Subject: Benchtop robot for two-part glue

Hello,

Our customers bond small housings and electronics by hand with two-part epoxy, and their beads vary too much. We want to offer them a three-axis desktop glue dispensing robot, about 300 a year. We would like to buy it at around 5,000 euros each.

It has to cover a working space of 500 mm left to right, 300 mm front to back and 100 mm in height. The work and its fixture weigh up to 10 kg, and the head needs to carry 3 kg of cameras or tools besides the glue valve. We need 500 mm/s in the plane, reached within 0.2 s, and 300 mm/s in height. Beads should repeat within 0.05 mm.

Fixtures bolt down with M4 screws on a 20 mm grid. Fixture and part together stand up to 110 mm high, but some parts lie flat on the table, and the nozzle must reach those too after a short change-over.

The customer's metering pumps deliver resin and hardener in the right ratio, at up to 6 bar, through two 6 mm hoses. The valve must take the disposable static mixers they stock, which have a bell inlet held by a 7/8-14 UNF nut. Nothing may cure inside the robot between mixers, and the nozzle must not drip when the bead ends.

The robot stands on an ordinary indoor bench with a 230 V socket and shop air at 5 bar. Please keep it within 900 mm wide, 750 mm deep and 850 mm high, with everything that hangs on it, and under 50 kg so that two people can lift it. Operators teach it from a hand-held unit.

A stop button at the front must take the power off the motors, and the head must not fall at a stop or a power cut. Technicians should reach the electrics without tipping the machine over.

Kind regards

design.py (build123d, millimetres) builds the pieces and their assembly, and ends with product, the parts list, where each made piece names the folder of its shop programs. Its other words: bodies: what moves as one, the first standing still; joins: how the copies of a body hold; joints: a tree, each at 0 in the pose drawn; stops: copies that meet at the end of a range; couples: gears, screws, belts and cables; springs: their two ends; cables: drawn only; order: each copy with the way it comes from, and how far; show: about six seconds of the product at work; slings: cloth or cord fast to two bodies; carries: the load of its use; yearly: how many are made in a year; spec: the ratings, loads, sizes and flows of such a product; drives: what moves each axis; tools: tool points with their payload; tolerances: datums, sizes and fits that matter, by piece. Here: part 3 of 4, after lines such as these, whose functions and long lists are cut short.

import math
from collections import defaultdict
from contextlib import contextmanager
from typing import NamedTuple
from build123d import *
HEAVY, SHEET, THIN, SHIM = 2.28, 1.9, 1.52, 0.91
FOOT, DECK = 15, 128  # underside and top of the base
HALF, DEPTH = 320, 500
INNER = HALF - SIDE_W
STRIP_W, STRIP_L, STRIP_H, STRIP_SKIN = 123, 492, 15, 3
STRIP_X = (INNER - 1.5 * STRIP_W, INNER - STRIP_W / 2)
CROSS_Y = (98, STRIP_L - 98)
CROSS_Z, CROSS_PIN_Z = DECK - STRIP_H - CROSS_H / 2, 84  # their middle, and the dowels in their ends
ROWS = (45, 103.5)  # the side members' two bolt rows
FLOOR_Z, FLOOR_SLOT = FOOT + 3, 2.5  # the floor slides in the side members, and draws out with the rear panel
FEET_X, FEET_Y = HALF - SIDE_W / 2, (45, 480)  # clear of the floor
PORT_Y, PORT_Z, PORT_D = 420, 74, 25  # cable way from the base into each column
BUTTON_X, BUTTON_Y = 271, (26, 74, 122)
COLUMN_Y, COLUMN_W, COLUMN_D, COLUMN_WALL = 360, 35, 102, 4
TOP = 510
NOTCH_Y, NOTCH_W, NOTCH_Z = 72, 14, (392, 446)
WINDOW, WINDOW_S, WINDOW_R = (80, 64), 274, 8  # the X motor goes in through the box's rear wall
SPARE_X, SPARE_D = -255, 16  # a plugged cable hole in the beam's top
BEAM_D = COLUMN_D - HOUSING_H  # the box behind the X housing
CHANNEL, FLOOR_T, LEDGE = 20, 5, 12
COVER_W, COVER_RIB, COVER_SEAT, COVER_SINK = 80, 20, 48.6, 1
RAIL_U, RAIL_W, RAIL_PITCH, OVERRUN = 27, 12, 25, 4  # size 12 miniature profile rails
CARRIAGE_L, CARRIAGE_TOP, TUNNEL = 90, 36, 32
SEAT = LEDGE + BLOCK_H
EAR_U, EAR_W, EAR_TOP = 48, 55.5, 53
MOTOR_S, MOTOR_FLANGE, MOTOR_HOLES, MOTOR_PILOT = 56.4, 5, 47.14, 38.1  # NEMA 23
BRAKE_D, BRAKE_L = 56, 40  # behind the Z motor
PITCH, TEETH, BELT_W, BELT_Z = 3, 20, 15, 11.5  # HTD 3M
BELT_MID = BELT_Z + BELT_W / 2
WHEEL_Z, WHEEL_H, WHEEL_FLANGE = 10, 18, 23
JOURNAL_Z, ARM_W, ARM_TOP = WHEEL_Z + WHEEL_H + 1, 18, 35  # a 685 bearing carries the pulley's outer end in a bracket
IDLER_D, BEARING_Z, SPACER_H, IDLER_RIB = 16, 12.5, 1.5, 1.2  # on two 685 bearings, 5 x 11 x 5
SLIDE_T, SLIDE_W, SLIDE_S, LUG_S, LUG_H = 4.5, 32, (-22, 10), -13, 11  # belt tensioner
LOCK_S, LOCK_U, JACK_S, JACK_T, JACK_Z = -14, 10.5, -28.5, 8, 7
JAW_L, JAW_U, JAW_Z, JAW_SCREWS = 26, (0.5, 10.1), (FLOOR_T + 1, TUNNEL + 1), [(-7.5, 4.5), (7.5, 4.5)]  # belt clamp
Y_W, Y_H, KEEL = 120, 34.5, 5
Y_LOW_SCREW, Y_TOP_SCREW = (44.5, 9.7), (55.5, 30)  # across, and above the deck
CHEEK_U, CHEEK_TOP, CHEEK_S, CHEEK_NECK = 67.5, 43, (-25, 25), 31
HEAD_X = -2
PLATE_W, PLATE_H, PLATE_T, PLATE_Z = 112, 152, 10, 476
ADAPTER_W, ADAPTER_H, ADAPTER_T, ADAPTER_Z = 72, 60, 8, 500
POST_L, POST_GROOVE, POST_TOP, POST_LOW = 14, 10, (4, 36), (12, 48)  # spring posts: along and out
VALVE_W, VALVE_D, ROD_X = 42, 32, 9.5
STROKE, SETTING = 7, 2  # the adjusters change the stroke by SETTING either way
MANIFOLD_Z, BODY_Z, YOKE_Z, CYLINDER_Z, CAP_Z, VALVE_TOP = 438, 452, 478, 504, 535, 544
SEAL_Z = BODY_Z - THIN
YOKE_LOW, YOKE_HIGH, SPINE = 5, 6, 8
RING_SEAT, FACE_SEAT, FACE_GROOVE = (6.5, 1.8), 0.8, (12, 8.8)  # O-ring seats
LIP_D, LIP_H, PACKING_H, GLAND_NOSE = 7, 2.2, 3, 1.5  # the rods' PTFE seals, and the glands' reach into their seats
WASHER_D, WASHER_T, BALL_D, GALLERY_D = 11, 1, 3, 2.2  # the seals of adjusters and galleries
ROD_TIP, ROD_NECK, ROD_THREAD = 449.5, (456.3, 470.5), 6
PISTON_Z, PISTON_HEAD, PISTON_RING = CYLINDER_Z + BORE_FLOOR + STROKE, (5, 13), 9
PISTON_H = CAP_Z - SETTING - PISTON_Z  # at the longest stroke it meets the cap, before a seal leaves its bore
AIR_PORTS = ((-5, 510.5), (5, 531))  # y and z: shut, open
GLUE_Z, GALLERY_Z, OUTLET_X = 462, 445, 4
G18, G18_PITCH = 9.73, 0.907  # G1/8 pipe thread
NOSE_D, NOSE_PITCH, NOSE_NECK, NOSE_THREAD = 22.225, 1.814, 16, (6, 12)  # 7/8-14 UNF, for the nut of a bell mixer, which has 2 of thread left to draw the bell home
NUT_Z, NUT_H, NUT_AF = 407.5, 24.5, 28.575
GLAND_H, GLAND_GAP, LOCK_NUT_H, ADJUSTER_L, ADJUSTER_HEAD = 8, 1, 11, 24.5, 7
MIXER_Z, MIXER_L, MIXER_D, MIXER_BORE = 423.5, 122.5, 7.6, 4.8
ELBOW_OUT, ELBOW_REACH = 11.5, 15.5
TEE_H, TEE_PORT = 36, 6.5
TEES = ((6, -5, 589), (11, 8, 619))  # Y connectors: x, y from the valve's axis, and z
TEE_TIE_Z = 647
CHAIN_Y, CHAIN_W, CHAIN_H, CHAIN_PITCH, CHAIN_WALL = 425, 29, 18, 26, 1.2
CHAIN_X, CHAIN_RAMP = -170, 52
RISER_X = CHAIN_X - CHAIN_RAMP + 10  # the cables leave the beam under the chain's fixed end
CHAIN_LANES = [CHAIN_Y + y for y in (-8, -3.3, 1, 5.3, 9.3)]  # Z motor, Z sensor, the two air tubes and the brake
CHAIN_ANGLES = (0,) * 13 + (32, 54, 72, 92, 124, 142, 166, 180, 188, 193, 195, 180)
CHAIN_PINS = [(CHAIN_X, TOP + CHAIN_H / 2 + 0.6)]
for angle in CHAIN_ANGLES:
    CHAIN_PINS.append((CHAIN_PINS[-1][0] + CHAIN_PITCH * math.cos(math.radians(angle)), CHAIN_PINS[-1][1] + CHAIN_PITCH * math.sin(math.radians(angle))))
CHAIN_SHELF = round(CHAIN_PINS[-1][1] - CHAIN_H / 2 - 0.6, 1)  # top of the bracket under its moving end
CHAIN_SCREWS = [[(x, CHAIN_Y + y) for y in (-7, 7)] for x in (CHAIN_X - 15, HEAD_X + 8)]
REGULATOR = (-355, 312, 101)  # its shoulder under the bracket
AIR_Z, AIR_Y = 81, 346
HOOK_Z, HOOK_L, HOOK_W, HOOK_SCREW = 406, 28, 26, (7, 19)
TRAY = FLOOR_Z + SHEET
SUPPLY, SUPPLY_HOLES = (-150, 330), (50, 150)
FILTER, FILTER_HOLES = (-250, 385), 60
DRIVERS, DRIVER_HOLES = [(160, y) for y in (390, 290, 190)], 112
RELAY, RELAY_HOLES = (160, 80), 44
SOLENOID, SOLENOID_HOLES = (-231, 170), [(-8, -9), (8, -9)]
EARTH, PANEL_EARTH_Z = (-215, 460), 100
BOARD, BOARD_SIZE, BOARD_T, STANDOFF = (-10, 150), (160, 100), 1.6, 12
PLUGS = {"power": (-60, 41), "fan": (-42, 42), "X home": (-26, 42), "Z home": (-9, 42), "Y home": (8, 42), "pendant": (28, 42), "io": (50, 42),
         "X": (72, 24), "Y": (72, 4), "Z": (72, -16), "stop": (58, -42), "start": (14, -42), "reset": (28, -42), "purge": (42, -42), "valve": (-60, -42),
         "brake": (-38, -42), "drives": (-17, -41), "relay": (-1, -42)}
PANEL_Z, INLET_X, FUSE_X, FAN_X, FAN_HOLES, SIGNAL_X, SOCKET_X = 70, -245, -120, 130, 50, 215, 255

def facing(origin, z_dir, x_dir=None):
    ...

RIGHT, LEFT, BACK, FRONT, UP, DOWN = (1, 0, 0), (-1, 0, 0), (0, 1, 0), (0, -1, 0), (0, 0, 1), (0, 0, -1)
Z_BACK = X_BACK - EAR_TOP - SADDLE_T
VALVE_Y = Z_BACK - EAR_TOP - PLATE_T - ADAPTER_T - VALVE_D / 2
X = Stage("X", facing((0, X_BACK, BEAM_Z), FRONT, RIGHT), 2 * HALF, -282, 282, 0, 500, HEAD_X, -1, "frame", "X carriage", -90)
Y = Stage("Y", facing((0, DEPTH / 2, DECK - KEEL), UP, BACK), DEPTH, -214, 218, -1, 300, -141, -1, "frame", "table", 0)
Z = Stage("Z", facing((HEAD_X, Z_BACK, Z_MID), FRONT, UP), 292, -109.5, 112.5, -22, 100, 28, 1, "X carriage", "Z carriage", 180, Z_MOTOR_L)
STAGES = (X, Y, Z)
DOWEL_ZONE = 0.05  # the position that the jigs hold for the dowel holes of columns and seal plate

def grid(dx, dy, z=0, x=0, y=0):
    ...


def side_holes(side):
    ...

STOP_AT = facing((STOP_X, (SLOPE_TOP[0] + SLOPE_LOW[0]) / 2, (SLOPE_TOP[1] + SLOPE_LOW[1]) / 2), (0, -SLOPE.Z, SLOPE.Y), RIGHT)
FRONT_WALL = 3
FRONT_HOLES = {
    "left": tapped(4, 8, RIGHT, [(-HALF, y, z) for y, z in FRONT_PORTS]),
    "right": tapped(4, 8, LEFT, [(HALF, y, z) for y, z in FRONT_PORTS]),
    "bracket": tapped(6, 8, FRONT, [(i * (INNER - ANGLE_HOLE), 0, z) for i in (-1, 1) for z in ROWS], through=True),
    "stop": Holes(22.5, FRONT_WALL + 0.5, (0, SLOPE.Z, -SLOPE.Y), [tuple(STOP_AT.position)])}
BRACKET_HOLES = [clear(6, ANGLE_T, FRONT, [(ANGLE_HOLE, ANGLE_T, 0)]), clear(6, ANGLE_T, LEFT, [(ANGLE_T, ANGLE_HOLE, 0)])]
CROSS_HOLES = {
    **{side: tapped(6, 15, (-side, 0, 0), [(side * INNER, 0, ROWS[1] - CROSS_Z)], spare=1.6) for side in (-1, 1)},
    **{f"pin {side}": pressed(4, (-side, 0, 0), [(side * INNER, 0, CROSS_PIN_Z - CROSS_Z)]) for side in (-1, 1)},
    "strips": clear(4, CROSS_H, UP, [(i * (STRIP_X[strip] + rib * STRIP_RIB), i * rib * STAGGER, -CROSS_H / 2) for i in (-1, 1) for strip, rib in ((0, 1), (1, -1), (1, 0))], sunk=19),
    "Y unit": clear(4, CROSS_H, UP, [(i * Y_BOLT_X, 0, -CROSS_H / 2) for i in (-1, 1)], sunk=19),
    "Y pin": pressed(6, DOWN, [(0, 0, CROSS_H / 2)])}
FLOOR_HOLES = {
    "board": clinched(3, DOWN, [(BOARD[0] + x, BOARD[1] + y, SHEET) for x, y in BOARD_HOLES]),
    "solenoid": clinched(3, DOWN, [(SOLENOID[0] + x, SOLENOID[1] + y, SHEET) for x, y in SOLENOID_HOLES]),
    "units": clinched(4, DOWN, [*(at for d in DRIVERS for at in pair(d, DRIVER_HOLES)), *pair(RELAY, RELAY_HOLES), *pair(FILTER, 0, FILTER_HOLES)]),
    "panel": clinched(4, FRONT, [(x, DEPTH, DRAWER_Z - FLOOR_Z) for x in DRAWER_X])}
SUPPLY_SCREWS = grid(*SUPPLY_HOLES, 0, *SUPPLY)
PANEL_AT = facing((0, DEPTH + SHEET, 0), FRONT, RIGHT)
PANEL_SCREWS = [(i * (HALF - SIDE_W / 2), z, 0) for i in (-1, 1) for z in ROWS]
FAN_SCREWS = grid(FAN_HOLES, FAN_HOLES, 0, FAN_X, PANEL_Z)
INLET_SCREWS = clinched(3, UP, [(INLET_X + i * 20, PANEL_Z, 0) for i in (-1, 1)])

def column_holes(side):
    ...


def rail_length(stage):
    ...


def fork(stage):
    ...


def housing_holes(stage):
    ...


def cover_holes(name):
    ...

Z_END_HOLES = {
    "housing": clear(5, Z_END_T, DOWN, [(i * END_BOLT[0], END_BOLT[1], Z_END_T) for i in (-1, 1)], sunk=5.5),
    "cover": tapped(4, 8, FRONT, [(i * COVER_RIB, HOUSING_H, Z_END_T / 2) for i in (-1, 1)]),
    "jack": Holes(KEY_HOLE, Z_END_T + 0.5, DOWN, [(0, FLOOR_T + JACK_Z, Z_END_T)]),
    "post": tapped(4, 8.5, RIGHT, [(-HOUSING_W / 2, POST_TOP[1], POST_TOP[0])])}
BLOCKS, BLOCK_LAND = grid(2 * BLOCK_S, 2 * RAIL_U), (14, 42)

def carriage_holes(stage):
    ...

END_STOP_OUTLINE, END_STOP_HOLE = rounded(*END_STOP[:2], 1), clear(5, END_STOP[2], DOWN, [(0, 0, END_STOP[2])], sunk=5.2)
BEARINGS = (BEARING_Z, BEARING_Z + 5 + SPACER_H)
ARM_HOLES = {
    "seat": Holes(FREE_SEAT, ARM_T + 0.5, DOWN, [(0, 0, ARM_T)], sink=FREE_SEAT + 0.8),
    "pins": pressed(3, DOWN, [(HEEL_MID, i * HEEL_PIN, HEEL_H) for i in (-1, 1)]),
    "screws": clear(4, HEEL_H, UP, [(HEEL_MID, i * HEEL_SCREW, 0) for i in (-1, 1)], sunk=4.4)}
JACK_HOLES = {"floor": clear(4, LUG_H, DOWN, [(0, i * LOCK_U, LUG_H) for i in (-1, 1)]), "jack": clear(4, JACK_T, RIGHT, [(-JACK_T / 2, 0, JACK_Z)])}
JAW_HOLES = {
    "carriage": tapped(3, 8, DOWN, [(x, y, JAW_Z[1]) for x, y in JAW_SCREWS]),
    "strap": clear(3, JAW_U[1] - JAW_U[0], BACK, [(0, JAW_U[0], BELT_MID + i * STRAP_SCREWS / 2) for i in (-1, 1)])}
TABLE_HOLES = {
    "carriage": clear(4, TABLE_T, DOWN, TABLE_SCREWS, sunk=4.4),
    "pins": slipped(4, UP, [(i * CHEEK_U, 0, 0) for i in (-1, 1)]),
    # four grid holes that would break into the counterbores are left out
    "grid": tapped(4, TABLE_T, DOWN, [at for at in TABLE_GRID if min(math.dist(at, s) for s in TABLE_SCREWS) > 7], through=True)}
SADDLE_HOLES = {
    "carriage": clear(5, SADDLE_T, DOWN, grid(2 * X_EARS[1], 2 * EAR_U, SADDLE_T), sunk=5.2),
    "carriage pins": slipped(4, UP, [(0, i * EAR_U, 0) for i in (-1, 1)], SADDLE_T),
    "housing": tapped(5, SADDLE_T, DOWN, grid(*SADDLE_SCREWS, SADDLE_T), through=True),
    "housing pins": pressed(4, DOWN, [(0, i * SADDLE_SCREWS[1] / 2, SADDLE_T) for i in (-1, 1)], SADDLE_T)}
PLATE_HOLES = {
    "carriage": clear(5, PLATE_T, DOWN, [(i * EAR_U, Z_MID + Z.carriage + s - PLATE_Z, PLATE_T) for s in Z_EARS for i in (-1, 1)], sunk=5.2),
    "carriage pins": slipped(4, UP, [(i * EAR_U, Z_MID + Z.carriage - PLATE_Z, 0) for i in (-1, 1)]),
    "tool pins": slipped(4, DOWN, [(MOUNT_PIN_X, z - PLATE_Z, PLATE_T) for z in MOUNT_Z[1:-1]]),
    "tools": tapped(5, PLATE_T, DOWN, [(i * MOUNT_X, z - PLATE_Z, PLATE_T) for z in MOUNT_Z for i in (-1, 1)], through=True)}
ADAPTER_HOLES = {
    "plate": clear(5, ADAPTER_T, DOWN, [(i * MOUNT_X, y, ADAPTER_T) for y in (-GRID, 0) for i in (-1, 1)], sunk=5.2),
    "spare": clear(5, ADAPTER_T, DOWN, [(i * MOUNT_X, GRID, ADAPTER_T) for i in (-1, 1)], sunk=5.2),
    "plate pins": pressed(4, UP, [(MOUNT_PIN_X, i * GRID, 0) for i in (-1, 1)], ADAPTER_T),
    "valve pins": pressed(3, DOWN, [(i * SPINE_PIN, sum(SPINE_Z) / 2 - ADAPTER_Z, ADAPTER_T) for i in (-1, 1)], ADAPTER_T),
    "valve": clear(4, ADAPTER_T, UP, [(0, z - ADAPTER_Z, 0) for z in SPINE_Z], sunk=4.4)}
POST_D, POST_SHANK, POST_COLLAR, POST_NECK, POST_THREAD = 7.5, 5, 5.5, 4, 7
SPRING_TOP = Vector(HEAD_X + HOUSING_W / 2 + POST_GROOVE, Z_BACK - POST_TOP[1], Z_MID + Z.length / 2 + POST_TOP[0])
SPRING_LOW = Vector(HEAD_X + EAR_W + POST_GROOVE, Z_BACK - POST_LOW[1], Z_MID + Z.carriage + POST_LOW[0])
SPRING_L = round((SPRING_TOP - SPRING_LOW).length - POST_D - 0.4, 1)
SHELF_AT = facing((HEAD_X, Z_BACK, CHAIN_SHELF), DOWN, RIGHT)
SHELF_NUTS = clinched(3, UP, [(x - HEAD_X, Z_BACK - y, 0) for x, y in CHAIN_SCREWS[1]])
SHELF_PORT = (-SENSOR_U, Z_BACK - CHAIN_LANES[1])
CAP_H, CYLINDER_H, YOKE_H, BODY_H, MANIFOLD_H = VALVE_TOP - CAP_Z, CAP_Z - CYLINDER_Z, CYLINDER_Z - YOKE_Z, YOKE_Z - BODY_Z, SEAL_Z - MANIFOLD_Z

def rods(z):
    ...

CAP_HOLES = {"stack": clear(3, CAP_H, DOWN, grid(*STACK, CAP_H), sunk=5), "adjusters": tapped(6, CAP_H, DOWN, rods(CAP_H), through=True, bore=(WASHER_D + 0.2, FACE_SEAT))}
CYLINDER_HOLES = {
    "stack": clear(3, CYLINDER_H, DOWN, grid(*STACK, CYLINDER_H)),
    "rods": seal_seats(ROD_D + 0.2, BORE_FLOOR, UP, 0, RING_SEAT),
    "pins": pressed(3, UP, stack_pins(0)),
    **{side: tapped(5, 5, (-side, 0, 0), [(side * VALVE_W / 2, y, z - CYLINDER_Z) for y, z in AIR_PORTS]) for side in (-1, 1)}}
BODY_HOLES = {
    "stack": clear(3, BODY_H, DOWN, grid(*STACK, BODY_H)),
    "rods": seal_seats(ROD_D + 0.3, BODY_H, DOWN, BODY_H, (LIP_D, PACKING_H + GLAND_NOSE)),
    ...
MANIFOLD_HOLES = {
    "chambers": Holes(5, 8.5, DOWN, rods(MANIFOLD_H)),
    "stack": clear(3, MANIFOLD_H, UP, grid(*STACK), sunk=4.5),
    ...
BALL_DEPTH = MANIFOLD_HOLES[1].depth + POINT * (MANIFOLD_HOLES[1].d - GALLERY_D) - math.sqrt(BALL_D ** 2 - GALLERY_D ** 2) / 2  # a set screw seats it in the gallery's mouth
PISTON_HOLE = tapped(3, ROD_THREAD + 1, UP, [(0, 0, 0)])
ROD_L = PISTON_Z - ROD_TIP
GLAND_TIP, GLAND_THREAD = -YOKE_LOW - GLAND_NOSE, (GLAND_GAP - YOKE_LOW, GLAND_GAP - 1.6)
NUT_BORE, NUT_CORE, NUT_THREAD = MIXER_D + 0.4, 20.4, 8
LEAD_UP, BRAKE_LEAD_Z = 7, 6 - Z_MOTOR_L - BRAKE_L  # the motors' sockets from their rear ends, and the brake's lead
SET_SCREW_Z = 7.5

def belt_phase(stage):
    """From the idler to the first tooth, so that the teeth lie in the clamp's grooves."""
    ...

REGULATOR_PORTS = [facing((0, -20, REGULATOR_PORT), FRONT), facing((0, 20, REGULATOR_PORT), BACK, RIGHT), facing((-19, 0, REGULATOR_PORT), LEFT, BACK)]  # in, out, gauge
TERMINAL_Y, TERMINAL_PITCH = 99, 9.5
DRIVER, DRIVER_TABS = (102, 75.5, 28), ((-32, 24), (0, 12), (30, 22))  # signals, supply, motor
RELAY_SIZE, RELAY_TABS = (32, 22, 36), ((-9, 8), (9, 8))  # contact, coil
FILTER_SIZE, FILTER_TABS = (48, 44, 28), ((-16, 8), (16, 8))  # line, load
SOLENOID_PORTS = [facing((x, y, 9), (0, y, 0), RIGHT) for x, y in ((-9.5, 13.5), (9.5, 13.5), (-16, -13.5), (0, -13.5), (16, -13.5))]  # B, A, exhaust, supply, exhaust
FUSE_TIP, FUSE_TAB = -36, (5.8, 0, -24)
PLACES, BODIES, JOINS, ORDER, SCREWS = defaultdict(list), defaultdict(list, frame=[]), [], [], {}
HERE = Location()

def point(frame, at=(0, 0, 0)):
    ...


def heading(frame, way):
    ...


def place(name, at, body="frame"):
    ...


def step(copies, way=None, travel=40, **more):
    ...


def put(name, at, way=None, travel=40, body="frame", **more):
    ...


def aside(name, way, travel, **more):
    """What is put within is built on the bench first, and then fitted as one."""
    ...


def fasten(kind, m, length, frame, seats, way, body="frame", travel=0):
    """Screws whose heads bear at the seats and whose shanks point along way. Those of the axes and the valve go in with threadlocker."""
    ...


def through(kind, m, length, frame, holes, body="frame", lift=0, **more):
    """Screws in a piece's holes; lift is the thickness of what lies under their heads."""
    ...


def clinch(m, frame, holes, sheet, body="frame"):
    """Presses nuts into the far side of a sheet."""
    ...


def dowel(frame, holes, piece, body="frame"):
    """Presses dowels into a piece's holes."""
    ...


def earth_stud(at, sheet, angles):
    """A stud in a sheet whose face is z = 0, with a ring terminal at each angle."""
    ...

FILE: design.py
def lay_out_frame():
    SIDES[-1] = put("Left side member", Pos(-HALF, 0, 0))
    for y, name in zip(CROSS_Y, ("front", "rear")):
        with aside(f"{name} cross member", RIGHT, 40):
            at = Pos(0, y, CROSS_Z)
            member = put("Cross member", at)
            for pins in ("pin -1", "pin 1", "Y pin"):
                dowel(at, CROSS_HOLES[pins], member)
    SIDES[1] = put("Right side member", Pos(HALF, 0, 0), RIGHT)
    for side in (-1, 1):
        through("Sunk", 6, 40, Pos(side * HALF, 0, 0), side_holes(side)["cross"])
    step([place("Foot", Pos(i * FEET_X, y, FOOT)) for i in (-1, 1) for y in FEET_Y], DOWN)
    for name, side, y, z in (("Column", -1, PORT_Y, PORT_Z), ("Column", 1, PORT_Y, PORT_Z), ("Air", -1, AIR_Y, AIR_Z)):
        put(f"{name} grommet", facing((side * INNER, y, z), (-side, 0, 0)), (-side, 0, 0))
    put("Toothed washer", FRAME_EARTH * Pos(0, 0, -TOOTHED_T), RIGHT)
    put("Earth terminal", FRAME_EARTH, RIGHT)
    fasten("Pan", 4, 8, FRAME_EARTH, [(0, 0, LUG_T)], DOWN)
    with aside("front", FRONT, 40):
        put("Front member", HERE)
        step([place("Stop button body", STOP_AT), place("Stop button head", STOP_AT, "stop button")], heading(STOP_AT, UP), 20)
        put("Stop button nut", STOP_AT * Pos(0, 0, -FRONT_WALL - 4), path=[heading(STOP_AT, (0, 0, -11)), [100, 0, 0]])
        put("Stop contact block", STOP_AT, RIGHT, 100)
    for side, name in ((-1, "left"), (1, "right")):
        for z in ROWS:
            at = Pos(side * INNER, 0, z) * Rot(0, 0, 45 + 45 * side)
            put("Corner bracket", at, (-side, 0, 0))
            for holes in BRACKET_HOLES:
                through("Cap", 6, 12, at, holes)
        put("Front cap", facing((side * (HALF + THIN / 2) - THIN / 2, 0, 0), RIGHT, BACK), (side, 0, 0))
        through("Button", 4, 8, HERE, FRONT_HOLES[name], lift=THIN)
    for side in (-1, 1):
        strips = [Pos(side * x, STRIP_L / 2, DECK) * Rot(0, 0, 90 - 90 * side) for x in STRIP_X]
        put("Inner deck strip", strips[0], UP)
        if side < 0:
            put("Outer deck strip", strips[1], UP)
    with aside("buttons", UP, 60):
        put("Button deck strip", strips[1])
        for y, name in zip(BUTTON_Y, BUTTONS):
            at = Pos(BUTTON_X, y, DECK)
            step([place("Push button body", at), place("Push button cap", at, f"{name} button")], UP)
            put("Push button nut", at * Pos(0, 0, -STRIP_SKIN - 3), DOWN)
    for y in CROSS_Y:
        through("Cap", 4, 25, Pos(0, y, CROSS_Z), CROSS_HOLES["strips"], travel=50)

def lay_out_stage(stage):
    """Fits rails, drive and carriage into a housing that is there."""
    n, at, holes, on, moves = stage.name, stage.place, housing_holes(stage), stage.on, stage.moves
    out, back, along = heading(at, UP), heading(at, DOWN), heading(at, RIGHT)
    carriage, idler, motor = (at * Pos(s, 0, 0) for s in (stage.carriage, stage.idler, stage.motor))
    step([place(f"{n} rail", at * Pos(stage.middle, i * RAIL_U, LEDGE), on) for i in (-1, 1)], out)
    through("Cap", 3, 10, at, holes["rails"], on, lift=3.5)
    step([place(f"{n} guide block", carriage * Pos(s, u, LEDGE), moves) for s, u, _ in BLOCKS], along, stage.length)
    with aside(f"{n} motor", back, 40):
        shaft = motor * Rot(0, 0, -belt_phase(stage) * 360 / (PITCH * TEETH))
        case, rotor = ("Brake motor", "Brake motor rotor") if stage is Z else ("Stepper motor", "Motor rotor")
        DRIVES[n] = step([place(case, motor_at(stage), on), place(rotor, shaft, f"{n} rotor")])
        with aside(f"{n} pulley", out, 25):
            pulley = put("Pulley", shaft, body=f"{n} rotor")
            journal = put("Pulley journal", shaft * Pos(0, 0, JOURNAL_Z), out, 15, f"{n} rotor")
            rings = step([place("Bearing outer ring", motor * Pos(0, 0, JOURNAL_Z), on), place("Bearing inner ring", motor * Pos(0, 0, JOURNAL_Z), f"{n} rotor")], out, 15)
            JOINS.extend([[journal, pulley, "press"], [rings[1], journal, "press"]])
        fasten("Set", 3, 5, shaft, [(8.5, 0, SET_SCREW_Z)], LEFT, f"{n} rotor")
        fasten("Set", 3, 5, shaft, [(0, 9, SET_SCREW_Z)], FRONT, f"{n} rotor")
    fasten("Cap", 4, 12, motor, grid(MOTOR_HOLES, MOTOR_HOLES, -MOTOR_FLANGE), UP, on, stage.motor_l + BRAKE_L + 10)
    put("Idler slide", idler * Pos(0, 0, FLOOR_T), out, body=on)
    step([place("Toothed washer", at * Pos(*seat) * Pos(0, 0, SLIDE_T), on) for seat in holes["slide"].at], out)
    through("Cap", 4, 10, at, holes["slide"], on, lift=SLIDE_T + TOOTHED_T)
    jack = idler * Pos(JACK_S, 0, FLOOR_T)
    put("Jack block", jack, out, body=on)
    through("Cap", 4, 16, jack, JACK_HOLES["floor"], on)
    through("Button", 4, 16, jack, JACK_HOLES["jack"], on)  # it sets 85 N in each run of the belt, so that neither goes slack at the rated force
    with aside(f"{n} idler", out, 40):
        wheel = put("Idler", idler * Pos(0, 0, WHEEL_Z), body=f"{n} idler")
        for z, way, join in zip(BEARINGS, (back, out), ("glue", "press")):
            rings = step([place("Bearing outer ring", idler * Pos(0, 0, z), f"{n} idler"), place("Bearing inner ring", idler * Pos(0, 0, z), on)], way, 20)
            JOINS.append([rings[0], wheel, join])
            put("Idler spacer", idler * Pos(0, 0, z + 5), out, 20, on)
    fasten("Button", 5, 20, idler, [(0, 0, BEARINGS[1] + 5 + SPACER_H)], DOWN, on)
    put("Sensor grommet", at * Pos(*fork(stage), LEDGE), out, body=on)
    put("Home sensor", at * Pos(*fork(stage), LEDGE) * Rot(0, 0, 90 - 90 * stage.home), out, body=on)
    through("Cap", 3, 8, at, holes["sensor"], on, lift=3)
    with aside(f"{n} carriage", out, 60):
        jaw = put("Belt jaw", carriage, body=moves)
        belt = put(f"{n} belt", idler * Pos(0, 0, BELT_Z), body=on, in_place="wound")  # an endless belt that is laid over both wheels and runs round
        put("Belt strap", carriage * facing((0, JAW_U[1], BELT_MID), BACK, RIGHT), heading(at, BACK), 10, moves)
        through("Cap", 3, 12, carriage, JAW_HOLES["strap"], moves)
        dowel(carriage, carriage_holes(stage)["pins"], put(f"{n} carriage", carriage, out, body=moves), moves)
        through("Hex" if stage is X else "Sunk", 3, 10, carriage, carriage_holes(stage)["clamp"], moves)  # on X a spanner reaches them under the saddle
        put("Home flag", carriage * facing((stage.home * CARRIAGE_L / 2, 0, 0), (stage.home, 0, 0), (0, stage.home, 0)), heading(at, (stage.home, 0, 0)), body=moves)
        through("Pan", 3, 5, carriage, carriage_holes(stage)["flag"], moves, lift=SHIM)
        for i in (-1, 1):
            put("End buffer", carriage * facing(carriage_holes(stage)[f"buffer {i}"].at[0], (-i, 0, 0)), heading(at, (i, 0, 0)), body=moves)
    through("Cap", 3, 8, carriage, carriage_holes(stage)["blocks"], moves, travel=16)
    arm = motor * Pos(0, 0, ARM_TOP) * Rot(180, 0, 0)
    with aside(f"{n} pulley bracket", out, 40):  # it takes 140 of the belt's 230 N; the motor's front bearing is left with less than its rated side load gives it
        dowel(arm, ARM_HOLES["pins"], put("Pulley bracket", arm, body=on), on)
    through("Cap", 4, 30, arm, ARM_HOLES["screws"], on, travel=36)
    for seat in holes["stops"].at:
        put("End stop", at * Pos(*seat), out, body=on)
        through("Cap", 5, 25, at * Pos(*seat), END_STOP_HOLE, on, travel=32)
    reach = [stage.middle + i * stage.travel / 2 - stage.carriage for i in (-1, 1)]
    JOINTS.extend([{"name": n, "type": "slide", "on": on, "moves": moves, "at": point(carriage, (0, 0, SEAT)), "axis": along, "range": reach},
                   {"name": f"{n} rotor", "type": "hinge", "on": on, "moves": f"{n} rotor", "at": point(motor), "axis": out},
                   {"name": f"{n} idler", "type": "hinge", "on": on, "moves": f"{n} idler", "at": point(idler, (0, 0, BEARINGS[1])), "axis": out}])
    COUPLES.extend([{"follows": f"{n} rotor", "drive": n, "ratio": -360 / (PITCH * TEETH), "between": [pulley, jaw], "belt": belt},
                    {"follows": f"{n} idler", "drive": f"{n} rotor", "between": [wheel, pulley], "belt": belt}])


def motor_at(stage):
    return stage.place * Pos(stage.motor, 0, 0) * Rot(0, 0, stage.leads)


def lay_out_y_unit():
    with aside("Y unit", UP, 100):
        put("Y housing", Y.place)
        lay_out_stage(Y)
        put("Y cover", Y.place, UP)
        for y, way, across in ((0, FRONT, RIGHT), (DEPTH, BACK, LEFT)):
            at = facing((0, y, DECK), way, across)
            put("Y end plate", at, way)
            for m, length, (u, z) in ((3, 8, Y_TOP_SCREW), (4, 10, Y_LOW_SCREW)):
                fasten("Pan", m, length, at, [(i * u, z, THIN) for i in (-1, 1)], DOWN)
    for y in CROSS_Y:
        through("Cap", 4, 45, Pos(0, y, CROSS_Z), CROSS_HOLES["Y unit"], travel=70)
    put("Table", TABLE_AT, UP, body="table")
    through("Cap", 4, 12, TABLE_AT, TABLE_HOLES["carriage"], "table")


def lay_out_electrics():
    """The drawer is wired while it stands out behind the finished robot, and goes in last."""
    tray = Pos(0, 0, FLOOR_Z)
    with aside("electrics", BACK, DEPTH + 10):
        floor = put("Floor", tray)
        clinch(4, tray, FLOOR_HOLES["units"], floor)
        clinch(4, tray, FLOOR_HOLES["panel"], floor)
        clinch(3, tray, FLOOR_HOLES["solenoid"], floor)
        JOINS.extend([standoff, floor, "press"] for standoff in step([place("Standoff", Pos(x, y, FLOOR_Z)) for x, y, _ in FLOOR_HOLES["board"].at], DOWN))
        earth_stud(Pos(*EARTH, TRAY), floor, EARTH_LUGS)
        step([place(name, Pos(*SUPPLY, TRAY)) for name in ("Power supply", "Supply terminals")], UP)
        fasten("Button", 4, 6, tray, SUPPLY_SCREWS, UP)
        for name, at in (("Mains filter", Pos(*FILTER, TRAY) * Rot(0, 0, -90)), ("Stop relay", Pos(*RELAY, TRAY)), *(("Stepper driver", Pos(*at, TRAY)) for at in DRIVERS)):
            step([place(name, at), place(f"{name} terminals", at)], UP)
        through("Pan", 4, 6, tray, FLOOR_HOLES["units"], lift=2)
        put("Motion board", Pos(*BOARD, FLOOR_Z + STANDOFF), UP)
        through("Pan", 3, 6, tray, FLOOR_HOLES["board"], lift=STANDOFF - SHEET + BOARD_T)
        with aside("solenoid", UP, 40):
            at = Pos(*SOLENOID, TRAY)
            step([place("Solenoid valve", at), place("Solenoid coil", at)])
            for name, port in zip(("Fitting 4 mm", "Fitting 4 mm", "Silencer", "Fitting 6 mm", "Silencer"), SOLENOID_PORTS):
                put(name, at * port, heading(port, UP))
        through("Cap", 3, 22, tray, FLOOR_HOLES["solenoid"], lift=18)
        with aside("rear", BACK, 50):
            panel = put("Rear panel", PANEL_AT)
            clinch(3, PANEL_AT, INLET_SCREWS, panel)
            earth_stud(PANEL_EARTH, panel, [0])
            put("Mains inlet", INLET_AT, BACK)
            through("Sunk", 3, 8, PANEL_AT, INLET_SCREWS, lift=3)
            put("Fan", PANEL_AT * Pos(FAN_X, PANEL_Z, SHEET), FRONT)
            step([place("Fan screw", PANEL_AT * facing(at, DOWN)) for at in FAN_SCREWS], BACK)
            for socket, nut, x in (("Socket", "Socket nut", SOCKET_X), ("Signal socket", "Small panel nut", SIGNAL_X)):
                put(socket, facing((x, DEPTH, PANEL_Z), BACK), FRONT)
                put(nut, facing((x, DEPTH + SHEET, PANEL_Z), BACK), BACK)
            put("Fuse holder", FUSE_AT, BACK)
            put("Small panel nut", FUSE_AT * Pos(0, 0, -SHEET - 2), FRONT)
        through("Button", 4, 8, tray, FLOOR_HOLES["panel"], lift=SHEET)
    fasten("Button", 4, 10, PANEL_AT, PANEL_SCREWS, UP)
    put("Pendant plug", facing((SOCKET_X, DEPTH, PANEL_Z), BACK), BACK)


def lay_out_bridge():
    holes = housing_holes(X)
    for side, name, end in ((-1, "Left", "near"), (1, "Right", "far")):
        member, at = Pos(side * HALF, 0, 0), Pos(side * HALF, COLUMN_Y, 0)
        dowel(member, side_holes(side)["column pins"], SIDES[side])
        put(f"{name} column", at, (side, 0, 0))
        through("Cap", 6, 16, member, side_holes(side)["column"], lift=COLUMN_WALL, travel=55)
        if side < 0:
            with aside("beam", RIGHT, 40):
                beam = put("X housing", X.place)
                lay_out_stage(X)
                for pins in ("near pins", "far pins"):
                    dowel(X.place, holes[pins], beam)
        through("Cap", 5, 16, X.place, holes[end], lift=COLUMN_WALL, travel=55)
        for cap, z, way in (("cap", TOP, UP), ("lower cap", FOOT, DOWN)):
            put("Column cap", Pos(side * HALF, COLUMN_Y, z - THIN * (side > 0)) * Rot(0, 90 - 90 * side, 0), way, 10)
            through("Pan", 3, 8, at, column_holes(side)[cap], lift=THIN)
    put("X cover", X.place, FRONT)
    through("Sunk", 4, 12, X.place, cover_holes("X"), lift=-COVER_SINK)
    put("Beam rear cover", X.place * Pos(WINDOW_S, 0, -BEAM_D - SHEET), BACK)
    through("Button", 4, 8, X.place, holes["cover"], lift=SHEET)
    put("Blind grommet", Pos(SPARE_X, CHAIN_Y, TOP), UP)


def lay_out_z_unit():
    body, saddle = X.moves, X.place * Pos(X.carriage, 0, EAR_TOP)
    with aside("saddle", FRONT, 40):
        dowel(saddle, SADDLE_HOLES["housing pins"], put("Saddle", saddle, body=body), body)
    through("Cap", 5, 12, saddle, SADDLE_HOLES["carriage"], body)
    put("Z housing", Z.place, FRONT, body=body)
    through("Cap", 5, 12, Z.place, housing_holes(Z)["saddle"], body, travel=50)
    lay_out_stage(Z)
    for way in (-1, 1):
        at = Z.place * facing((way * Z.length / 2, 0, 0), (way, 0, 0), (0, way, 0))
        put("Z end plate", at, (0, 0, way), body=body)
        through("Cap", 5, 16, at, Z_END_HOLES["housing"], body, travel=24)
    put("Z cover", Z.place, FRONT, body=body)
    through("Sunk", 4, 12, Z.place, cover_holes("Z"), body, lift=-COVER_SINK)
    for groove, on in ((SPRING_TOP, body), (SPRING_LOW, Z.moves)):
        put("Spring post", facing(groove - (POST_GROOVE, 0, 0), RIGHT), RIGHT, body=on)
    pull = (SPRING_TOP - SPRING_LOW).normalized()
    put("Balance spring", facing((SPRING_TOP + SPRING_LOW - pull * SPRING_L) / 2, pull), RIGHT, body=body)
    with aside("chain bracket", UP, 40):
        clinch(3, SHELF_AT, SHELF_NUTS, put("Chain bracket", SHELF_AT, body=body), body)
    put("Lead grommet", SHELF_AT * facing(SHELF_PORT, DOWN), UP, body=body)
    through("Cap", 4, 8, Z.place, housing_holes(Z)["shelf"], body, lift=SHEET)
    put("Cable chain", Pos(0, CHAIN_Y, 0), BACK)
    for screws, z, on in zip(CHAIN_SCREWS, (TOP, CHAIN_SHELF), ("frame", body)):
        fasten("Pan", 3, 5, HERE, [(x, y, z + CHAIN_WALL) for x, y in screws], DOWN, on)
    plate_at = facing((HEAD_X, Z_BACK - EAR_TOP, PLATE_Z), FRONT, RIGHT)
    put("Tool plate", plate_at, FRONT, body=Z.moves)
    through("Cap", 5, 12, plate_at, PLATE_HOLES["carriage"], Z.moves)


def lay_out_valve():
    body, plate_at = Z.moves, facing((HEAD_X, Z_BACK - EAR_TOP - PLATE_T, ADAPTER_Z), FRONT, RIGHT)

    def level(z, x=0):
        return Pos(HEAD_X + x, VALVE_Y, z)

    def both(name, z, way, travel=15, **more):
        return step([place(name, level(z, x), body) for x in (-ROD_X, ROD_X)], way, travel, **more)

    with aside("valve", FRONT, 40):
        put("Valve yoke", level(YOKE_Z), body=body)
        both("Gland", YOKE_Z + YOKE_LOW, None, path=[[0, 0, 0.25 - GLAND_TIP], [0, -30, 0]])
        with aside("cylinder", UP, 20):
            cylinder = put("Valve cylinder", level(CYLINDER_Z), body=body)
            dowel(level(CYLINDER_Z), CYLINDER_HOLES["pins"], cylinder, body)
            both("Rod seal", CYLINDER_Z + RING_SEAT[1] / 2, DOWN)
        for name, x in (("A", -ROD_X), ("B", ROD_X)):
            with aside(f"piston {name}", UP, 95):
                DRIVES[f"valve {name}"] = [cylinder, put("Piston", level(PISTON_Z, x), body=f"rod {name}")]
                put("Piston seal", level(PISTON_Z + PISTON_RING, x), UP, 15, f"rod {name}")
                put("Valve rod", level(ROD_TIP, x), DOWN, 15, f"rod {name}")  # with threadlocker
            JOINTS.append({"name": f"valve {name}", "type": "slide", "on": body, "moves": f"rod {name}", "at": point(level(PISTON_Z, x)), "axis": DOWN, "range": [0, STROKE]})
        both("Cap seal", CAP_Z - FACE_SEAT / 2, UP)
        put("Valve cap", level(CAP_Z), UP, body=body)
        through("Cap", 3, 40, level(CAP_Z), CAP_HOLES["stack"], body, travel=50)
        both("Adjuster seal", VALVE_TOP - FACE_SEAT, UP)
        for name, x in (("A", -ROD_X), ("B", ROD_X)):
            at, piston = level(PISTON_Z + PISTON_H, x), DRIVES[f"valve {name}"][1]
            nut = put("Lock nut", level(VALVE_TOP - FACE_SEAT + WASHER_T, x), UP, 15, f"lock nut {name}")
            adjuster = put("Stroke adjuster", at, UP, 40, f"adjuster {name}")
            # The range is that of the setting; beyond it the cap stops the piston, and the adjuster can be screwed right out
            screw, turns = {"type": "screw", "at": point(at), "pitch": 1}, 360 * SETTING
            JOINTS.extend([{"name": f"adjuster {name}", "on": body, "moves": f"adjuster {name}", "axis": DOWN, **screw, "range": [-turns, turns],
                            "after": {f"valve {name}": STROKE, f"lock nut {name}": turns + 90}, "holds_by": [nut, adjuster]},
                           {"name": f"lock nut {name}", "on": f"adjuster {name}", "moves": f"lock nut {name}", "axis": UP, **screw, "range": [0, turns + 90]}])
            STOPS.extend({"joint": f"valve {name}", "at": end, "between": [piston, other]} for end, other in ((0, adjuster), (STROKE, cylinder)))
        with aside("fluid body", DOWN, 40):
            block = put("Fluid body", level(BODY_Z), body=body)
            for pins in ("upper pins", "lower pins"):
                dowel(level(BODY_Z), BODY_HOLES[pins], block, body)
            both("Gland packing", YOKE_Z - GLAND_NOSE - PACKING_H, UP)
            both("Lip seal", BODY_Z, DOWN)
            both("Face seal", BODY_Z + FACE_SEAT / 2, DOWN)
        put("Seal plate", level(SEAL_Z), DOWN, body=body)
        with aside("manifold", DOWN, 40):
            put("Manifold", level(MANIFOLD_Z), body=body)
            both("Face seal", SEAL_Z - FACE_SEAT / 2, UP)
        through("Cap", 3, 40, level(MANIFOLD_Z), MANIFOLD_HOLES["stack"], body, travel=50)
        for side in (-1, 1):
            out = (side, 0, 0)
            put("Gallery ball", level(GALLERY_Z, side * (VALVE_W / 2 - BALL_DEPTH)), out, 15, body)
            through("Set", 4, 5, level(MANIFOLD_Z), MANIFOLD_HOLES[side], body, lift=5 + BALL_D / 2 - BALL_DEPTH)
            put("Glue elbow", level(GLUE_Z) * facing((side * VALVE_W / 2, 0, 0), out, FRONT), out, body=body)
            for y, z in AIR_PORTS:
                put("Air elbow", level(z) * facing((side * VALVE_W / 2, y, 0), out, UP), out, body=body)
        with aside("valve plate", BACK, 40):
            adapter = put("Valve plate", plate_at, body=body)
            for pins in ("plate pins", "valve pins"):
                dowel(plate_at, ADAPTER_HOLES[pins], adapter, body)
        through("Cap", 4, 10, plate_at, ADAPTER_HOLES["valve"], body, travel=16)
    through("Cap", 5, 12, plate_at, ADAPTER_HOLES["plate"], body, travel=20)
    step([place("Mixer", level(MIXER_Z), body), place("Mixer elements", level(MIXER_Z), body)], DOWN, 20)
    put("Mixer nut", level(NUT_Z) * Rot(0, 0, 30), DOWN, MIXER_L + 15, body)
    for k, (name, (y, z)) in enumerate(zip(("shut", "open"), AIR_PORTS)):
        tee = put("Y connector", level(0) * Pos(*TEES[k]), UP, body=body)
        for j, (side, hand) in enumerate(((-1, "Left"), (1, "Right"))):
            tube = put(f"{hand} {name} tube", level(z + ELBOW_REACH, side * (VALVE_W / 2 + ELBOW_OUT)) * Pos(0, y), body=body, in_place="threaded")
            JOINS.extend([[tube, f"Air elbow-{2 * j + k + 1}", "press"], [tube, tee, "press"]])  # gripped by the push-in fittings' collets
    JOINS.append([put("Connector tie", level(TEE_TIE_Z) * Pos(*TEES[1][:2]), body=body, in_place="tied"), tee, "tie"])


def lay_out_accessories():
    at = Pos(*REGULATOR)
    put("Regulator bracket", at, LEFT)
    through("Button", 4, 8, Pos(-HALF, 0, 0), side_holes(-1)["regulator"], lift=HEAVY)
    with aside("air set", LEFT, 45):
        step([place(f"Filter {name}", at) for name in ("regulator", "element", "bowl")])
        gauge = at * REGULATOR_PORTS[2]
        JOINS.append([*step([place("Gauge", gauge), place("Gauge dial", gauge)], LEFT), "glue"])  # the gauge is sold closed, with its dial fast in it
        put("Fitting 6 mm", at * REGULATOR_PORTS[0], FRONT)
        put("Supply elbow", at * REGULATOR_PORTS[1], BACK)
    put("Regulator nut", at * Pos(0, 0, HEAVY), UP, 45)
    hook = put("Pendant hook", Pos(HALF + COLUMN_W, PENDANT[1], HOOK_Z - HEAVY), RIGHT)
    through("Pan", 3, 6, Pos(HALF, COLUMN_Y, 0), column_holes(1)["hook"], lift=HEAVY)
    pendant = step([place(f"Pendant {name}", Pos(*PENDANT)) for name in ("back", "front", "display", "keypad")], path=[[3, 0, 0], [0, 0, 11.5], [40, 0, 0]])
    JOINS.append([pendant[0], hook, "rests"])
    step([place("Tube tie", arch_section(k), X.moves) for k in TIES], in_place="tied")  # they ride on the two air tubes


# The two air tubes arch side by side from the chain to the valve.
ARCH = [(-20, 428, 634), (-55, 417, 641), (-79, 395, 662), (-92, 365, 696), (-85, 338, 726), (-58, 313, 746), (-24, 294, 741), (1, 277, 713), (9, 264, 678), (8, 256, 640)]
TIES = (2, 4, 6)
BUTTONS = ("start", "reset", "purge")
TABLE_AT = Pos(0, DEPTH / 2 + Y.carriage, DECK - KEEL + CHEEK_TOP)
INLET_AT = PANEL_AT * facing((INLET_X, PANEL_Z, 0), DOWN, LEFT)
FUSE_AT = facing((FUSE_X, DEPTH + SHEET, PANEL_Z), BACK, RIGHT)
PENDANT = (HALF + COLUMN_W + 2, COLUMN_Y + COLUMN_D / 2, HOOK_Z)
EARTH_LUGS, LUG_T, TOOTHED_T = (270, 0, 90, 180), 0.8, 0.5  # to the inlet, the supply, the rear panel and the frame
PANEL_EARTH = PANEL_AT * Pos(EARTH[0], PANEL_EARTH_Z, SHEET) * Rot(0, 0, -90)
FRAME_EARTH = facing((TOOTHED_T - INNER, EARTH[1], ROWS[1]), RIGHT, DOWN)
JOINTS, STOPS, COUPLES, DRIVES, SIDES = [], [], [], {}, {}


def arch_section(k):
    along = (Vector(ARCH[k + 1]) - Vector(ARCH[k - 1])).normalized()
    return facing(ARCH[k], along, along.cross(Vector(BACK)) * min(k - 1, 1) + (Vector(BACK) - along * along.Y) * 0.6)


lay_out_frame()
lay_out_y_unit()
lay_out_bridge()
lay_out_z_unit()
lay_out_valve()
lay_out_accessories()
lay_out_electrics()
for name, at, travel in (("stop", STOP_AT, 5), *((name, Pos(BUTTON_X, y, DECK), 2.5) for name, y in zip(BUTTONS, BUTTON_Y))):
    JOINTS.append({"name": f"{name} button", "type": "slide", "on": "frame", "moves": f"{name} button", "at": point(at), "axis": heading(at, DOWN), "range": [0, travel]})


# ---------------------------------------------------------------- cables and tubes
UNDER, LOW_RUN, OVER = 71, 57, DECK - 10  # heights that pass under the cross members, under the Y motor, and over the cross members
LOOP_Y, LOOP_Z = 436, TRAY + 10  # the frame's leads come to the drawer from here, with slack to draw it out by 420


def run(d, corners, body="frame", radius=0):
    """Points along straight runs from corner to corner, with bends of 3.5 diameters' radius."""
    corners = [Vector(*c) for c in corners]
    ways = [(b - a).normalized() for a, b in zip(corners, corners[1:])]
    points = [(corners[0], ways[0])]
    for corner, before, after in zip(corners[1:], ways, ways[1:]):
        tangent = (radius or 3.5 * d) * math.tan(math.radians(before.get_angle(after)) / 2)
        if tangent < 0.5:
            points.append((corner, (before + after).normalized()))
            continue
        if (corner - before * tangent - points[-1][0]).dot(before) > 1:
            points.append((corner - before * tangent, before))
        points.append((corner + after * tangent, after))
    if (corners[-1] - points[-1][0]).length > 1:
        points.append((corners[-1], ways[-1]))
    return [[body, [round(v, 2) for v in at], [round(v, 3) for v in way]] for at, way in points]


def cable(d, colour, *corners):
    return {"d": d, "finish": f"{colour} plastic", "through": run(d, corners)}


def jumper(d, colour, start, end, height, *between):
    """From one upright terminal to another, at that height over the floor."""
    return cable(d, colour, start, *[(x, y, height) for x, y, *_ in (start, *between, end)], end)


def plug(name, dx=0):
    return BOARD[0] + PLUGS[name][0] + dx, BOARD[1] + PLUGS[name][1], FLOOR_Z + STANDOFF + BOARD_T


def to_terminal(d, colour, corners, name, dx):
    """Along these corners, and down into the mouth of one of the board's screw terminals, which face its edge."""
    (x, y, z), out = plug(name, dx), math.copysign(1, PLUGS[name][1])
    return cable(d, colour, *corners, (x, y + 24 * out, LOW_RUN + 2), (x, y + 24 * out, z + 4.5), (x, y + 4.4 * out, z + 4.5))


def from_the_front(k, colour, corners, end):
    """A lead of the buttons: back along the right-hand deck strip, over the rear cross member, and forward again on the floor."""
    x, y = BUTTON_X - 9 + 5 * k, 126 - 4 * k
    return cable(3, colour, *corners, (x, 170, corners[-1][2]), (x, 210, OVER), (x, LOOP_Y, OVER), (x, LOOP_Y, LOOP_Z), (x, y, LOOP_Z), (125, y, LOOP_Z), (88, y, 52), above(end, 52), end)


def lug(terminal):
    return point(terminal, (17, 0, 2))


def supply_terminal(k):
    return SUPPLY[0] + (k - 4) * TERMINAL_PITCH, SUPPLY[1] + TERMINAL_Y, TRAY + 17


def driver(stage, tab, dx=0, dy=0):
    x, y = DRIVERS[STAGES.index(stage)]
    return x + DRIVER_TABS[tab][0] + dx, y + dy, TRAY + DRIVER[2] + 1.5


def relay(tab, dy, dx=0):
    return RELAY[0] + RELAY_TABS[tab][0] + dx, RELAY[1] + dy, TRAY + RELAY_SIZE[2] + 1.5


def mains_filter(tab, dx):
    return FILTER[0] + dx, FILTER[1] - FILTER_TABS[tab][0], TRAY + FILTER_SIZE[2] + 6


def above(at, z):
    return at[0], at[1], z


def motor_lead(stage, out=0):
    return point(motor_at(stage), (0, -MOTOR_S / 2 - 3 - out, LEAD_UP - stage.motor_l))


def sensor_lead(stage, out=0):
    return point(stage.place, (*fork(stage), LEDGE - out))


def left_column(lane):
    """Through the base's port and up the left column, to its notch."""
    y, rise, x, z = ((-8.5, 0, 11, 418), (8.5, 0, 14.5, 424), (-4.6, 0, 18.5, 429), (-0.4, 0, 23, 434), (4.3, 0, 28, 440), (0, 5, 7.5, 415.5))[lane]
    return [(30 - INNER, PORT_Y + y, PORT_Z + rise), (-HALF - x, PORT_Y + y, PORT_Z + rise), (-HALF - x, COLUMN_Y + NOTCH_Y, z)]


def to_the_head(d, corners, lane, y):
    """Up the left column, inside the beam and through the chain."""
    column, z = left_column(lane), CHAIN_PINS[0][1]
    height = column[-1][2]
    points = run(d, [*corners, *column, (-290, COLUMN_Y + NOTCH_Y, height), (-250, y, height), (RISER_X, y, height), (RISER_X, y, z), (CHAIN_X, y, z)])
    for k in range(CHAIN_ANGLES.count(0) - 1, len(CHAIN_PINS) - 1):
        way = Vector(CHAIN_PINS[k + 1]) - Vector(CHAIN_PINS[k - 1])
        points.append([X.moves, [round(CHAIN_PINS[k][0], 2), y, round(CHAIN_PINS[k][1], 2)], [round(way.X / way.length, 3), 0, round(way.Y / way.length, 3)]])
    return points

def air_tube(k):
    y, port, z = CHAIN_LANES[2 + k], Pos(*SOLENOID, TRAY) * SOLENOID_PORTS[k], CHAIN_PINS[-1][1]
    mouth = point(port, (0, 0, 7))
    points = to_the_head(4, [mouth, (mouth[0], 212, mouth[2]), (mouth[0], 262, UNDER), (mouth[0] + 22, 340, UNDER), (mouth[0] + 22, left_column(2 + k)[0][1], UNDER)], 2 + k, y)
    points += [[X.moves, [HEAD_X + x, y, z + rise], LEFT] for x, rise in ((20, 0), (-24, 2))]
    for j in (1, 2, 3, 4, 5, 6, 7 + k):
        points += [[X.moves if j < 7 else Z.moves, point(arch_section(j), (4.2 * k - 2.1, 0, s)), heading(arch_section(j), UP)] for s in ((-2, 2) if j in TIES else (0,))]
    tee = Pos(HEAD_X, VALVE_Y) * Pos(*TEES[k])
    return {"d": 4, "finish": "clear", "through": points + [[Z.moves, point(tee, (0, 0, z)), DOWN] for z in (TEE_TIE_Z + 2 - TEES[k][2], TEE_H, TEE_H - 10)[k:]]}


def z_motor_cable():
    y, z, start = CHAIN_LANES[0], CHAIN_PINS[-1][1], driver(Z, 2)
    points = to_the_head(5, [start, above(start, UNDER), (150, 232, UNDER), (70, 260, LOW_RUN + 4), (-80, 280, LOW_RUN + 4), (-174, 350, UNDER), (-174, left_column(4)[0][1], UNDER)], 4, y)
    return {"d": 5, "finish": "black rubber", "through": points + run(5, [(HEAD_X + 20, y, z), (-80, y, z), motor_lead(Z, 47), motor_lead(Z)], X.moves, 24)}


def z_sensor_cable():
    y, z, start, end = CHAIN_LANES[1], CHAIN_PINS[-1][1], plug("Z home"), sensor_lead(Z)
    points = to_the_head(3, [start, above(start, LOW_RUN), (-60, 290, LOW_RUN), (-162, 355, UNDER), (-162, left_column(1)[0][1], UNDER)], 1, y)
    return {"d": 3, "finish": "black rubber", "through": points + run(3, [(HEAD_X + 20, y, z), (end[0], y, z), (end[0], y, end[2]), end], X.moves)}


def z_brake_cable():
    y, z, start, end = CHAIN_LANES[4], CHAIN_PINS[-1][1], plug("brake"), point(motor_at(Z), (0, -BRAKE_D / 2, BRAKE_LEAD_Z))
    points = to_the_head(3, [start, above(start, LOW_RUN + 8), (-184, 335, UNDER), (-184, PORT_Y, UNDER), (-206, PORT_Y, PORT_Z + 5)], 5, y)
    return {"d": 3, "finish": "black rubber", "through": points + run(3, [(HEAD_X + 20, y, z), (HEAD_X - 54, y, z), (HEAD_X - 54, *end[1:]), end], X.moves)}


def wiring():
    live, neutral, earth = (point(INLET_AT, (x, y, -26)) for x, y in ((7, 14), (-7, 14), (0, -11.5)))
    lugs = [lug(Pos(*EARTH, TRAY + LUG_T * k) * Rot(0, 0, angle)) for k, angle in enumerate(EARTH_LUGS)]
    panel, frame = lug(PANEL_EARTH), lug(FRAME_EARTH)
    stop = [[point(STOP_AT, (14, y, z)) for z in (-45.5, -45.5 - out)] for y, out in ((5, 22), (-5, 22))]
    fan, coil = (FAN_X - 20, DEPTH - 25, PANEL_Z + 27), (SOLENOID[0] + 55, SOLENOID[1] + 35, TRAY + 9)
    inlet = point(Pos(*SOLENOID, TRAY) * SOLENOID_PORTS[3], (0, 0, 7))
    tip, tab = point(FUSE_AT, (0, 0, FUSE_TIP)), point(FUSE_AT, FUSE_TAB)
    cables = [cable(2.5, colour, at, (at[0], 452, at[2]), (at[0], 452, 65), above(mains_filter(0, dx), 65), mains_filter(0, dx)) for colour, at, dx in (("brown", live, -3), ("blue", neutral, 3))]
    cables += [
        cable(2.5, "green", earth, (earth[0], 428, earth[2]), (EARTH[0], 428, lugs[0][2]), lugs[0]),
        cable(2.5, "green", lugs[2], (EARTH[0], 488, lugs[2][2]), (EARTH[0], 488, 45), above(panel, 68), panel),
        cable(2.5, "green", lugs[3], (-280, EARTH[1], lugs[3][2]), (-280, 240, lugs[3][2]), (-280, 240, 48), (-280, 430, 48), above(frame, 48), frame),
        cable(2.5, "green", lugs[1], (supply_terminal(2)[0], EARTH[1], lugs[1][2]), (supply_terminal(2)[0], EARTH[1], 52), above(supply_terminal(2), 52), supply_terminal(2)),
        jumper(2.5, "brown", mains_filter(1, -3), supply_terminal(0), 64), jumper(2.5, "blue", mains_filter(1, 3), supply_terminal(1), 64),
        cable(3, "red", supply_terminal(7), above(supply_terminal(7), PANEL_Z), tip),
        cable(3, "red", tab, (-80, tab[1], tab[2]), (-70, 400, LOW_RUN), (70, 225, LOW_RUN), (105, 140, UNDER - 2), above(relay(0, 3), UNDER - 2), relay(0, 3)),
        to_terminal(3, "red", [tab, (-88, tab[1], tab[2]), (-82, 400, 52), (-72, 260, 50)], "power", 2.5),
        to_terminal(3, "black", [supply_terminal(3), above(supply_terminal(3), LOW_RUN + 2)], "power", -2.5),
        jumper(3, "black", supply_terminal(5), driver(X, 1, 3, 3), 66), jumper(3, "red", relay(0, -3, 1.5), driver(Z, 1, -3, -3), UNDER + 1),
        to_terminal(3, "red", [relay(0, -3, -1.5), above(relay(0, -3, -1.5), UNDER - 2), (110, 70, UNDER - 2), (60, 70, LOW_RUN + 2)], "drives", -2.5),
        cable(3, "grey", relay(1, 0), above(relay(1, 0), UNDER - 2), (RELAY[0], 54, UNDER - 2), (110, 54, UNDER - 2), (40, 54, 52), above(plug("relay"), 52), plug("relay")),
        *(jumper(3, colour, driver(a, 1, dx, -3), driver(b, 1, dx, 3), 62) for a, b in ((X, Y), (Y, Z)) for colour, dx in (("red", -3), ("black", 3))),
        *(from_the_front(k, "grey", [(BUTTON_X - 4.75, y, DECK - 37), (BUTTON_X - 4.75, y, z)], plug(name)) for k, (name, y, z) in enumerate(zip(BUTTONS, BUTTON_Y, (65, 70, 78)))),
        *(from_the_front(k, "grey", [*contact, (BUTTON_X - 9 + 5 * k, 60, LOW_RUN + 2)], plug("stop", dx)) for k, contact, dx in zip((3, 4), stop, (-2.5, 2.5))),
        *(jumper(4, "grey", plug(s.name), driver(s, 0), 64) for s in STAGES),
        cable(3, "black", sensor_lead(Y), above(sensor_lead(Y), UNDER), (38, 130, UNDER), (38, 190, OVER), (38, LOOP_Y - 14, OVER), (38, LOOP_Y - 14, LOOP_Z), (38, 260, LOOP_Z), (15, 225, LOW_RUN),
              above(plug("Y home"), LOW_RUN), plug("Y home")),
        cable(4, "black", coil, (coil[0], 219.5, coil[2]), (coil[0], 219.5, 60), above(plug("valve"), 60), plug("valve")),
        *(cable(1.6, colour, (fan[0] + dx, *fan[1:]), (fan[0] + dx, 460 - dx, fan[2]), (60 + dx, 430 - dx, 52), (plug("fan")[0] + dx, 260, 52), above(plug("fan", dx), 52), plug("fan", dx))
          for colour, dx in (("red", -1.25), ("black", 1.25))),
        *(cable(4, "grey", (x, DEPTH - back, PANEL_Z), (x, y, PANEL_Z), (plug(name)[0] + dx, y, 48), (plug(name)[0] + dx, 300, 48), above(plug(name), 48), plug(name))
          for name, x, back, y, dx in (("pendant", SOCKET_X, 12, 448, 0), ("io", SIGNAL_X, 10, 462, 8))),
        cable(5, "black", driver(X, 2), above(driver(X, 2), UNDER), (228, 372, UNDER), (228, 230, UNDER), (266, 230, UNDER), (266, PORT_Y, UNDER), (HALF + 20, PORT_Y, PORT_Z),
              (HALF + 20, COLUMN_Y + NOTCH_Y, 420), (215, COLUMN_Y + NOTCH_Y, 420), motor_lead(X, 36), motor_lead(X)),
        cable(5, "black", driver(Y, 2), above(driver(Y, 2), UNDER), (170, 250, UNDER), (84, 250, UNDER), motor_lead(Y, 53)[:2] + [UNDER], motor_lead(Y)),
        cable(3, "black", plug("X home"), above(plug("X home"), LOW_RUN - 2), (-230, 300, LOW_RUN - 2), (-230, 350, UNDER), (-230, left_column(0)[0][1], UNDER), *left_column(0),
              (sensor_lead(X)[0], COLUMN_Y + NOTCH_Y, 418), sensor_lead(X, 20), sensor_lead(X)),
        z_motor_cable(), z_sensor_cable(), z_brake_cable(), air_tube(0), air_tube(1),
        cable(6, "blue", (REGULATOR[0] + 10, AIR_Y, AIR_Z), (-268, AIR_Y, AIR_Z), (-268, 105, UNDER - 4), (inlet[0], 105, inlet[2]), inlet),
        cable(6, "orange", (PENDANT[0] + 6, PENDANT[1], HOOK_Z - 237), (PENDANT[0] + 6, PENDANT[1], 150), (PENDANT[0] + 19, 415, 25), (PENDANT[0], 590, 20), (SOCKET_X, 590, PANEL_Z), (SOCKET_X, DEPTH + 40, PANEL_Z))]
    return cables


# ---------------------------------------------------------------- pieces
def thread(male, d, pitch, start, end):
    return {"male": male, "d": d, "pitch": pitch, "from": list(start), "to": list(end)}


def male(d, pitch, z0, z1):
    return [thread(True, d, pitch, (0, 0, z0), (0, 0, z1))]


def female(d, pitch, z0, z1):
    return [thread(False, d, pitch, (0, 0, z0), (0, 0, z1))]


def ports(places, depth):
    return [thread(False, G18, G18_PITCH, point(at), point(at, (0, 0, -depth))) for at in places]


def taps(*rows):
    return [thread(False, h.tap, h.pitch, at, Vector(at) + Vector(h.way) * h.thread) for h in rows for at in h.at]


def dowelled(name, holes):
    """Two round dowels go into a piece together only while its holes keep this position."""
    return name, {"features": [{"at": list(at), "d": holes.ream, "position": DOWEL_ZONE} for at in holes.at]}


def made(material, finish, *names, **more):
    return {name: {"folder": name.lower().replace(" ", "_"), "material": material, "finish": finish, **more} for name in names}


def bought(what, material, finish, grams=None, **more):
    return {"bought": what, "material": material, "finish": finish, **({"grams": grams} if grams else {}), **more}


EXTRUDED, PLATE, STEEL, STAINLESS = "aluminium 6063-T6", "aluminium 6061-T6", "steel DC01", "stainless steel 303"
SILVER, RED, GREY, BLACK, BRIGHT = "#c3c6cf anodised aluminium", "#a3121f anodised aluminium", "#c3c6cf paint", "black plastic", "stainless steel"
MOTOR, STOP = "NEMA 23 stepper motor 57 x 56, 1.2 N m, 24 V 2.8 A", "emergency stop button 22 mm, 40 mm head, 2 NC contacts 24 V 3 A"
BRAKE_MOTOR = "NEMA 23 stepper motor 57 x 76, 1.9 N m, 24 V 2.8 A, with power-off brake 2 N m, 24 V 4.5 W"
BUTTON, MIXER = "stainless push button 19 mm, 1 NO, 24 V 2 A", "disposable static mixer, 24 elements of 4.8, barrel 7.6, bell inlet for a 7/8 inch nut"
AIR_SET, GAUGE = "filter regulator G1/8, 0.5 to 8.5 bar", "pressure gauge 40 mm, G1/8 back entry, 0 to 10 bar"
SOLENOID_VALVE, TEACH = "5/2 solenoid valve G1/8, 24 V 3 W", "teach pendant with display and keypad, RS-232, 5 V 1 W"
POWER, LINE_FILTER = "enclosed power supply 230 V to 24 V 14.6 A 350 W", "mains filter 250 V 6 A with finger-safe terminals"
POWER_RELAY, STEP_DRIVER = "power relay, coil 24 V 0.9 W, AgSnO2 contact 30 A, 120 A inrush", "microstepping driver, 12 to 48 V, 4.2 A peak, with alarm output"
PIECES = {
    **made(EXTRUDED, SILVER, "Left side member", "Right side member", "Front member", "Inner deck strip", "Outer deck strip", "Button deck strip", "Left column", "Right column",
           "X housing", "Y housing", "Z housing", "X cover", "Y cover", "Z cover", "X carriage", "Y carriage"),
    **made(EXTRUDED, "aluminium", "Cross member", "Corner bracket"),
    **made(PLATE, SILVER, "Table", "Saddle", "Tool plate", "Valve plate"),
    **made(PLATE, "aluminium", "Idler", "Idler slide", "Jack block", "Belt jaw", "End stop", "Pulley bracket"),
    **made(STEEL, GREY, "Floor", "Rear panel", "Beam rear cover", "Chain bracket"),
    **made(STEEL, "zinc steel", "Regulator bracket", "Belt strap", "Home flag"),
    **made("stainless steel 304", BRIGHT, "Front cap", "Column cap", "Y end plate", "Pendant hook", "Seal plate"),
    **made(STAINLESS, BRIGHT, "Idler spacer", "Pulley journal", "Fluid body"),
    **made(EXTRUDED, SILVER, "Z carriage", threads=taps(carriage_holes(Z)["post"])),
    **made(PLATE, SILVER, "Z end plate", threads=taps(Z_END_HOLES["post"])),
    **made(STAINLESS, BRIGHT, "Spring post", threads=male(4, 0.7, -1.3, -POST_THREAD)),
    **made("spring steel", "blackened steel", "Balance spring"),
    **made(PLATE, RED, "Valve cylinder"),
    **made(PLATE, RED, "Valve cap", threads=[thread(False, 6, 1, at, (at[0], 0, 0)) for at in rods(CAP_H - FACE_SEAT)]),
    **made(PLATE, SILVER, "Valve yoke", threads=[thread(False, 8, 1, at, (at[0], 0, 0)) for at in rods(YOKE_LOW)]),
    **made(STAINLESS, BRIGHT, "Manifold", threads=male(NOSE_D, NOSE_PITCH, -NOSE_THREAD[0], -NOSE_THREAD[1])),
    **made("brass C360", "brass", "Piston", threads=taps(PISTON_HOLE)),
    **made(STAINLESS, BRIGHT, "Valve rod", threads=male(3, 0.5, ROD_L + 1.3, ROD_L + ROD_THREAD)),
    **made(STAINLESS, BRIGHT, "Gland", threads=male(8, 1, *GLAND_THREAD)),
    **made(STAINLESS, BRIGHT, "Stroke adjuster", threads=male(6, 1, 0, ADJUSTER_L - 2)),
    **made(STAINLESS, BRIGHT, "Lock nut", threads=female(6, 1, 0, LOCK_NUT_H)),
    **made(PLATE, "aluminium", "Mixer nut", threads=female(NOSE_D, NOSE_PITCH, NUT_H - NUT_THREAD, NUT_H)),
    **made("FR4", "green plastic", "Motion board"),
    **{f"{s.name} rail": bought(f"miniature profile rail MGN12, {rail_length(s)} long, with two MGN12C blocks", "steel", "steel", round(0.65 * rail_length(s))) for s in STAGES},
